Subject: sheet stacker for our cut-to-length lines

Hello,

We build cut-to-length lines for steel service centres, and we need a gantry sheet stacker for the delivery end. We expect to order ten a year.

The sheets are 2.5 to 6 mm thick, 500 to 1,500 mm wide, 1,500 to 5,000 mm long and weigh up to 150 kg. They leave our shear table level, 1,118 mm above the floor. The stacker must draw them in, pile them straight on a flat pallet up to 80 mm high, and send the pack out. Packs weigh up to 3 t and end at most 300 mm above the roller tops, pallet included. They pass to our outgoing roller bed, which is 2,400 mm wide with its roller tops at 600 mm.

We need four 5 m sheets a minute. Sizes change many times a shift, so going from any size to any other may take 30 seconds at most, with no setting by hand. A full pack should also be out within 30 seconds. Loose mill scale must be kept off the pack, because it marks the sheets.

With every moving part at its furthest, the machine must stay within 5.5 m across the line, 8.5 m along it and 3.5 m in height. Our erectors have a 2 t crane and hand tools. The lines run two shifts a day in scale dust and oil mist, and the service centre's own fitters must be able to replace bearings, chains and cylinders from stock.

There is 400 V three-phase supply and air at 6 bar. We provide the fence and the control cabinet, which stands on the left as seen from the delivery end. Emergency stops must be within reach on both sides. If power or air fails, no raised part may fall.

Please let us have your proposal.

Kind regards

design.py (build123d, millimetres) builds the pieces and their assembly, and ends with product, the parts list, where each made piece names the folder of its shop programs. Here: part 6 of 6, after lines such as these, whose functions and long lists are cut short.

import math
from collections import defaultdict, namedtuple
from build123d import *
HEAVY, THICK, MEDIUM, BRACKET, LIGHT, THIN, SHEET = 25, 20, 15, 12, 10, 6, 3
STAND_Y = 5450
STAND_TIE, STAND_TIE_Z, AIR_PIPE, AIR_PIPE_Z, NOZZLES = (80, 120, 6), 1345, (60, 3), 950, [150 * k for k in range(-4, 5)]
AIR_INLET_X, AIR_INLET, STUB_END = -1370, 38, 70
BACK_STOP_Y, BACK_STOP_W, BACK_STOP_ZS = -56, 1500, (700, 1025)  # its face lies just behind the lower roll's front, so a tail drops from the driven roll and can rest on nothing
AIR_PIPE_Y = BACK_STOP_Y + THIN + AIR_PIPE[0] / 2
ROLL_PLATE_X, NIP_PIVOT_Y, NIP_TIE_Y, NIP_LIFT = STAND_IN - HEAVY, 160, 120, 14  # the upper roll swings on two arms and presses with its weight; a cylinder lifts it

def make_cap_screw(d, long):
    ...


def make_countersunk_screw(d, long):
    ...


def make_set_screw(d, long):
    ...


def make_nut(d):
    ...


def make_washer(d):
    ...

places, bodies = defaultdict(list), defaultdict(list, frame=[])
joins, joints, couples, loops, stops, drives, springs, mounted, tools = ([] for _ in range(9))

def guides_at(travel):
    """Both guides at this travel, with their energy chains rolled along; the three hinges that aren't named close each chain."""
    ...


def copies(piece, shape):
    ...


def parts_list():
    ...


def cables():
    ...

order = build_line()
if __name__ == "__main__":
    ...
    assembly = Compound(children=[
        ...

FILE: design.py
        *copies("Cap screw M12x30", make_cap_screw(12, 30)),  # Cap screw M12x30

        *copies("Countersunk screw M6x20", make_countersunk_screw(6, 20)),  # Countersunk screw M6x20
        *copies("Countersunk screw M8x40", make_countersunk_screw(8, 40)),  # Countersunk screw M8x40
        *copies("Countersunk screw M10x20", make_countersunk_screw(10, 20)),  # Countersunk screw M10x20
        *copies("Countersunk screw M10x25", make_countersunk_screw(10, 25)),  # Countersunk screw M10x25
        *copies("Countersunk screw M10x30", make_countersunk_screw(10, 30)),  # Countersunk screw M10x30
        *copies("Nut M6", make_nut(6)),  # Nut M6
        *copies("Nut M8", make_nut(8)),  # Nut M8
        *copies("Nut M10", make_nut(10)),  # Nut M10
        *copies("Nut M12", make_nut(12)),  # Nut M12
        *copies("Nut M16", make_nut(16)),  # Nut M16
        *copies("Nut M20", make_nut(20)),  # Nut M20
        *copies("Set screw M6x6", make_set_screw(6, 6)),  # Set screw M6x6
        *copies("Set screw M6x12", make_set_screw(6, 12)),  # Set screw M6x12
        *copies("Washer M8", make_washer(8)),  # Washer M8
        *copies("Washer M10", make_washer(10)),  # Washer M10
        *copies("Washer M12", make_washer(12)),  # Washer M12
        *copies("Washer M20", make_washer(20)),  # Washer M20
    ])

    product = {
        "name": "Gantry sheet stacker",
        "yearly": 10,
        "pieces": parts_list(),
        "bodies": bodies,
        "joins": joins,
        "joints": joints,
        "stops": stops,
        "loops": loops,
        "couples": couples,
        "springs": springs,
        "drives": drives,
        "tools": tools,
        # The switch cabinet beside the line is left out; its cables come along the floor, six to the power terminal box and three to the main terminal box, which takes the signals.
        # Supplies: 400 V three-phase with earth, fused at 32 A, through the main contactor; 24 V DC, 5 A, fused, from the cabinet's power supply; air at 6 bar, 1500 l/min at the peak, at the air unit.
        # Each inverter has its own breaker, a brake output and a thermistor input, and a screened cable of its own with cores for these. Every motor is earthed by its cable, the portals from the power box's earth bar, the stand from the tower box's.
        # Top motors, 2 x 1.5 A (2.4 A peak): an inverter of 0.75 kW each; 1.5 mm2 up the back of the left leg. Their encoders: the inverters' inputs, through the top box.
        # End stop motor, 3.4 A (4 A peak): inverter of 2.2 kW; 1.5 mm2 the same way, and along the track. Its encoder: SSI input, through the top box.
        # Conveyor motor, 7.6 A (12 A peak): inverter of 5.5 kW; 2.5 mm2 from the power box.
        # Feed motor, 8.2 A (13 A peak): inverter of 5.5 kW; 2.5 mm2 along the floor and through the tower box. Blower, 3.4 A: contactor and motor switch; 1.5 mm2 through the stand's conduits.
        # Four valves, 0.2 A a coil: PLC outputs; the cylinders' reed switches and the pad switch plug into the valves, and share their cables through the energy chains and the tray.
        # Eight proximity switches: PLC inputs, through the main, top and two leg boxes.
        # Six stop buttons, the fence's gate and its light curtain, two channels in series: the safety relay drops the main contactor, the inverters' enable and the valves' 24 V;
        # all five brakes close, the supports and the stop are locked, and the nip opens.
        "cables": cables(),
        # Sheets are 2.5 to 6 thick, 500 to 1500 wide, 1500 to 5000 long and up to 150 kg. They fall on a flat pallet 80 high at most, which passes under pad, guides and back stop;
        # the height sensor ends the pack 300 above the rollers, under the swinging supports.
        # The PLC moves the end stop only with the supports swung away. For sheets under 680 wide it sets the stop up to 95 further out, where the plate stands between two support rollers.
        # The line's fence and light curtain keep people from the rolls, racks and moving guides; they belong to the plant
        "order": order,
        "carries": [{"on": [f"Roller tube-{k}" for k in range(15, 39)], "newtons": 30000}],  # a pack of 3 t
        "stands": False,
        "mounted": mounted,  # on floor anchors and grout
        "show": [
            {"move": {**guides_at(135), "end stop": -1900}, "seconds": 1.6},
            {"move": {"left supports": 90, "right supports": 90}, "seconds": 0.5},
            {"move": {"nip lift": NIP_LIFT}, "seconds": 0.3},
            {"move": {"nip lift": 1}, "seconds": 0.3},
            {"move": {"feed roll": -720}, "seconds": 1.2, "steady": True},
            {"move": {"nip lift": 0, "pad": 30}, "seconds": 0.2},
            {"move": {"pad": 0, "left supports": 0, "right supports": 0}, "seconds": 0.5},
            {"move": {**guides_at(-180), "stop lift": 80}, "seconds": 1.4},
            {"move": {"conveyor": 540}, "seconds": 1.4, "steady": True},
            {"move": {**guides_at(0), "stop lift": 0, "end stop": 0}, "seconds": 1.6},
        ],
        "spec": {"grams": 7700000, "volts": 400,
                 "flows": [{"of": "air", "bar": 0.12, "in": [AIR_INLET_X, STAND_Y + AIR_PIPE_Y - STUB_END + 5, AIR_PIPE_Z], "out": [0, STAND_Y + BACK_STOP_Y + THIN / 2, AIR_PIPE_Z], "bore": 6}]},
    }
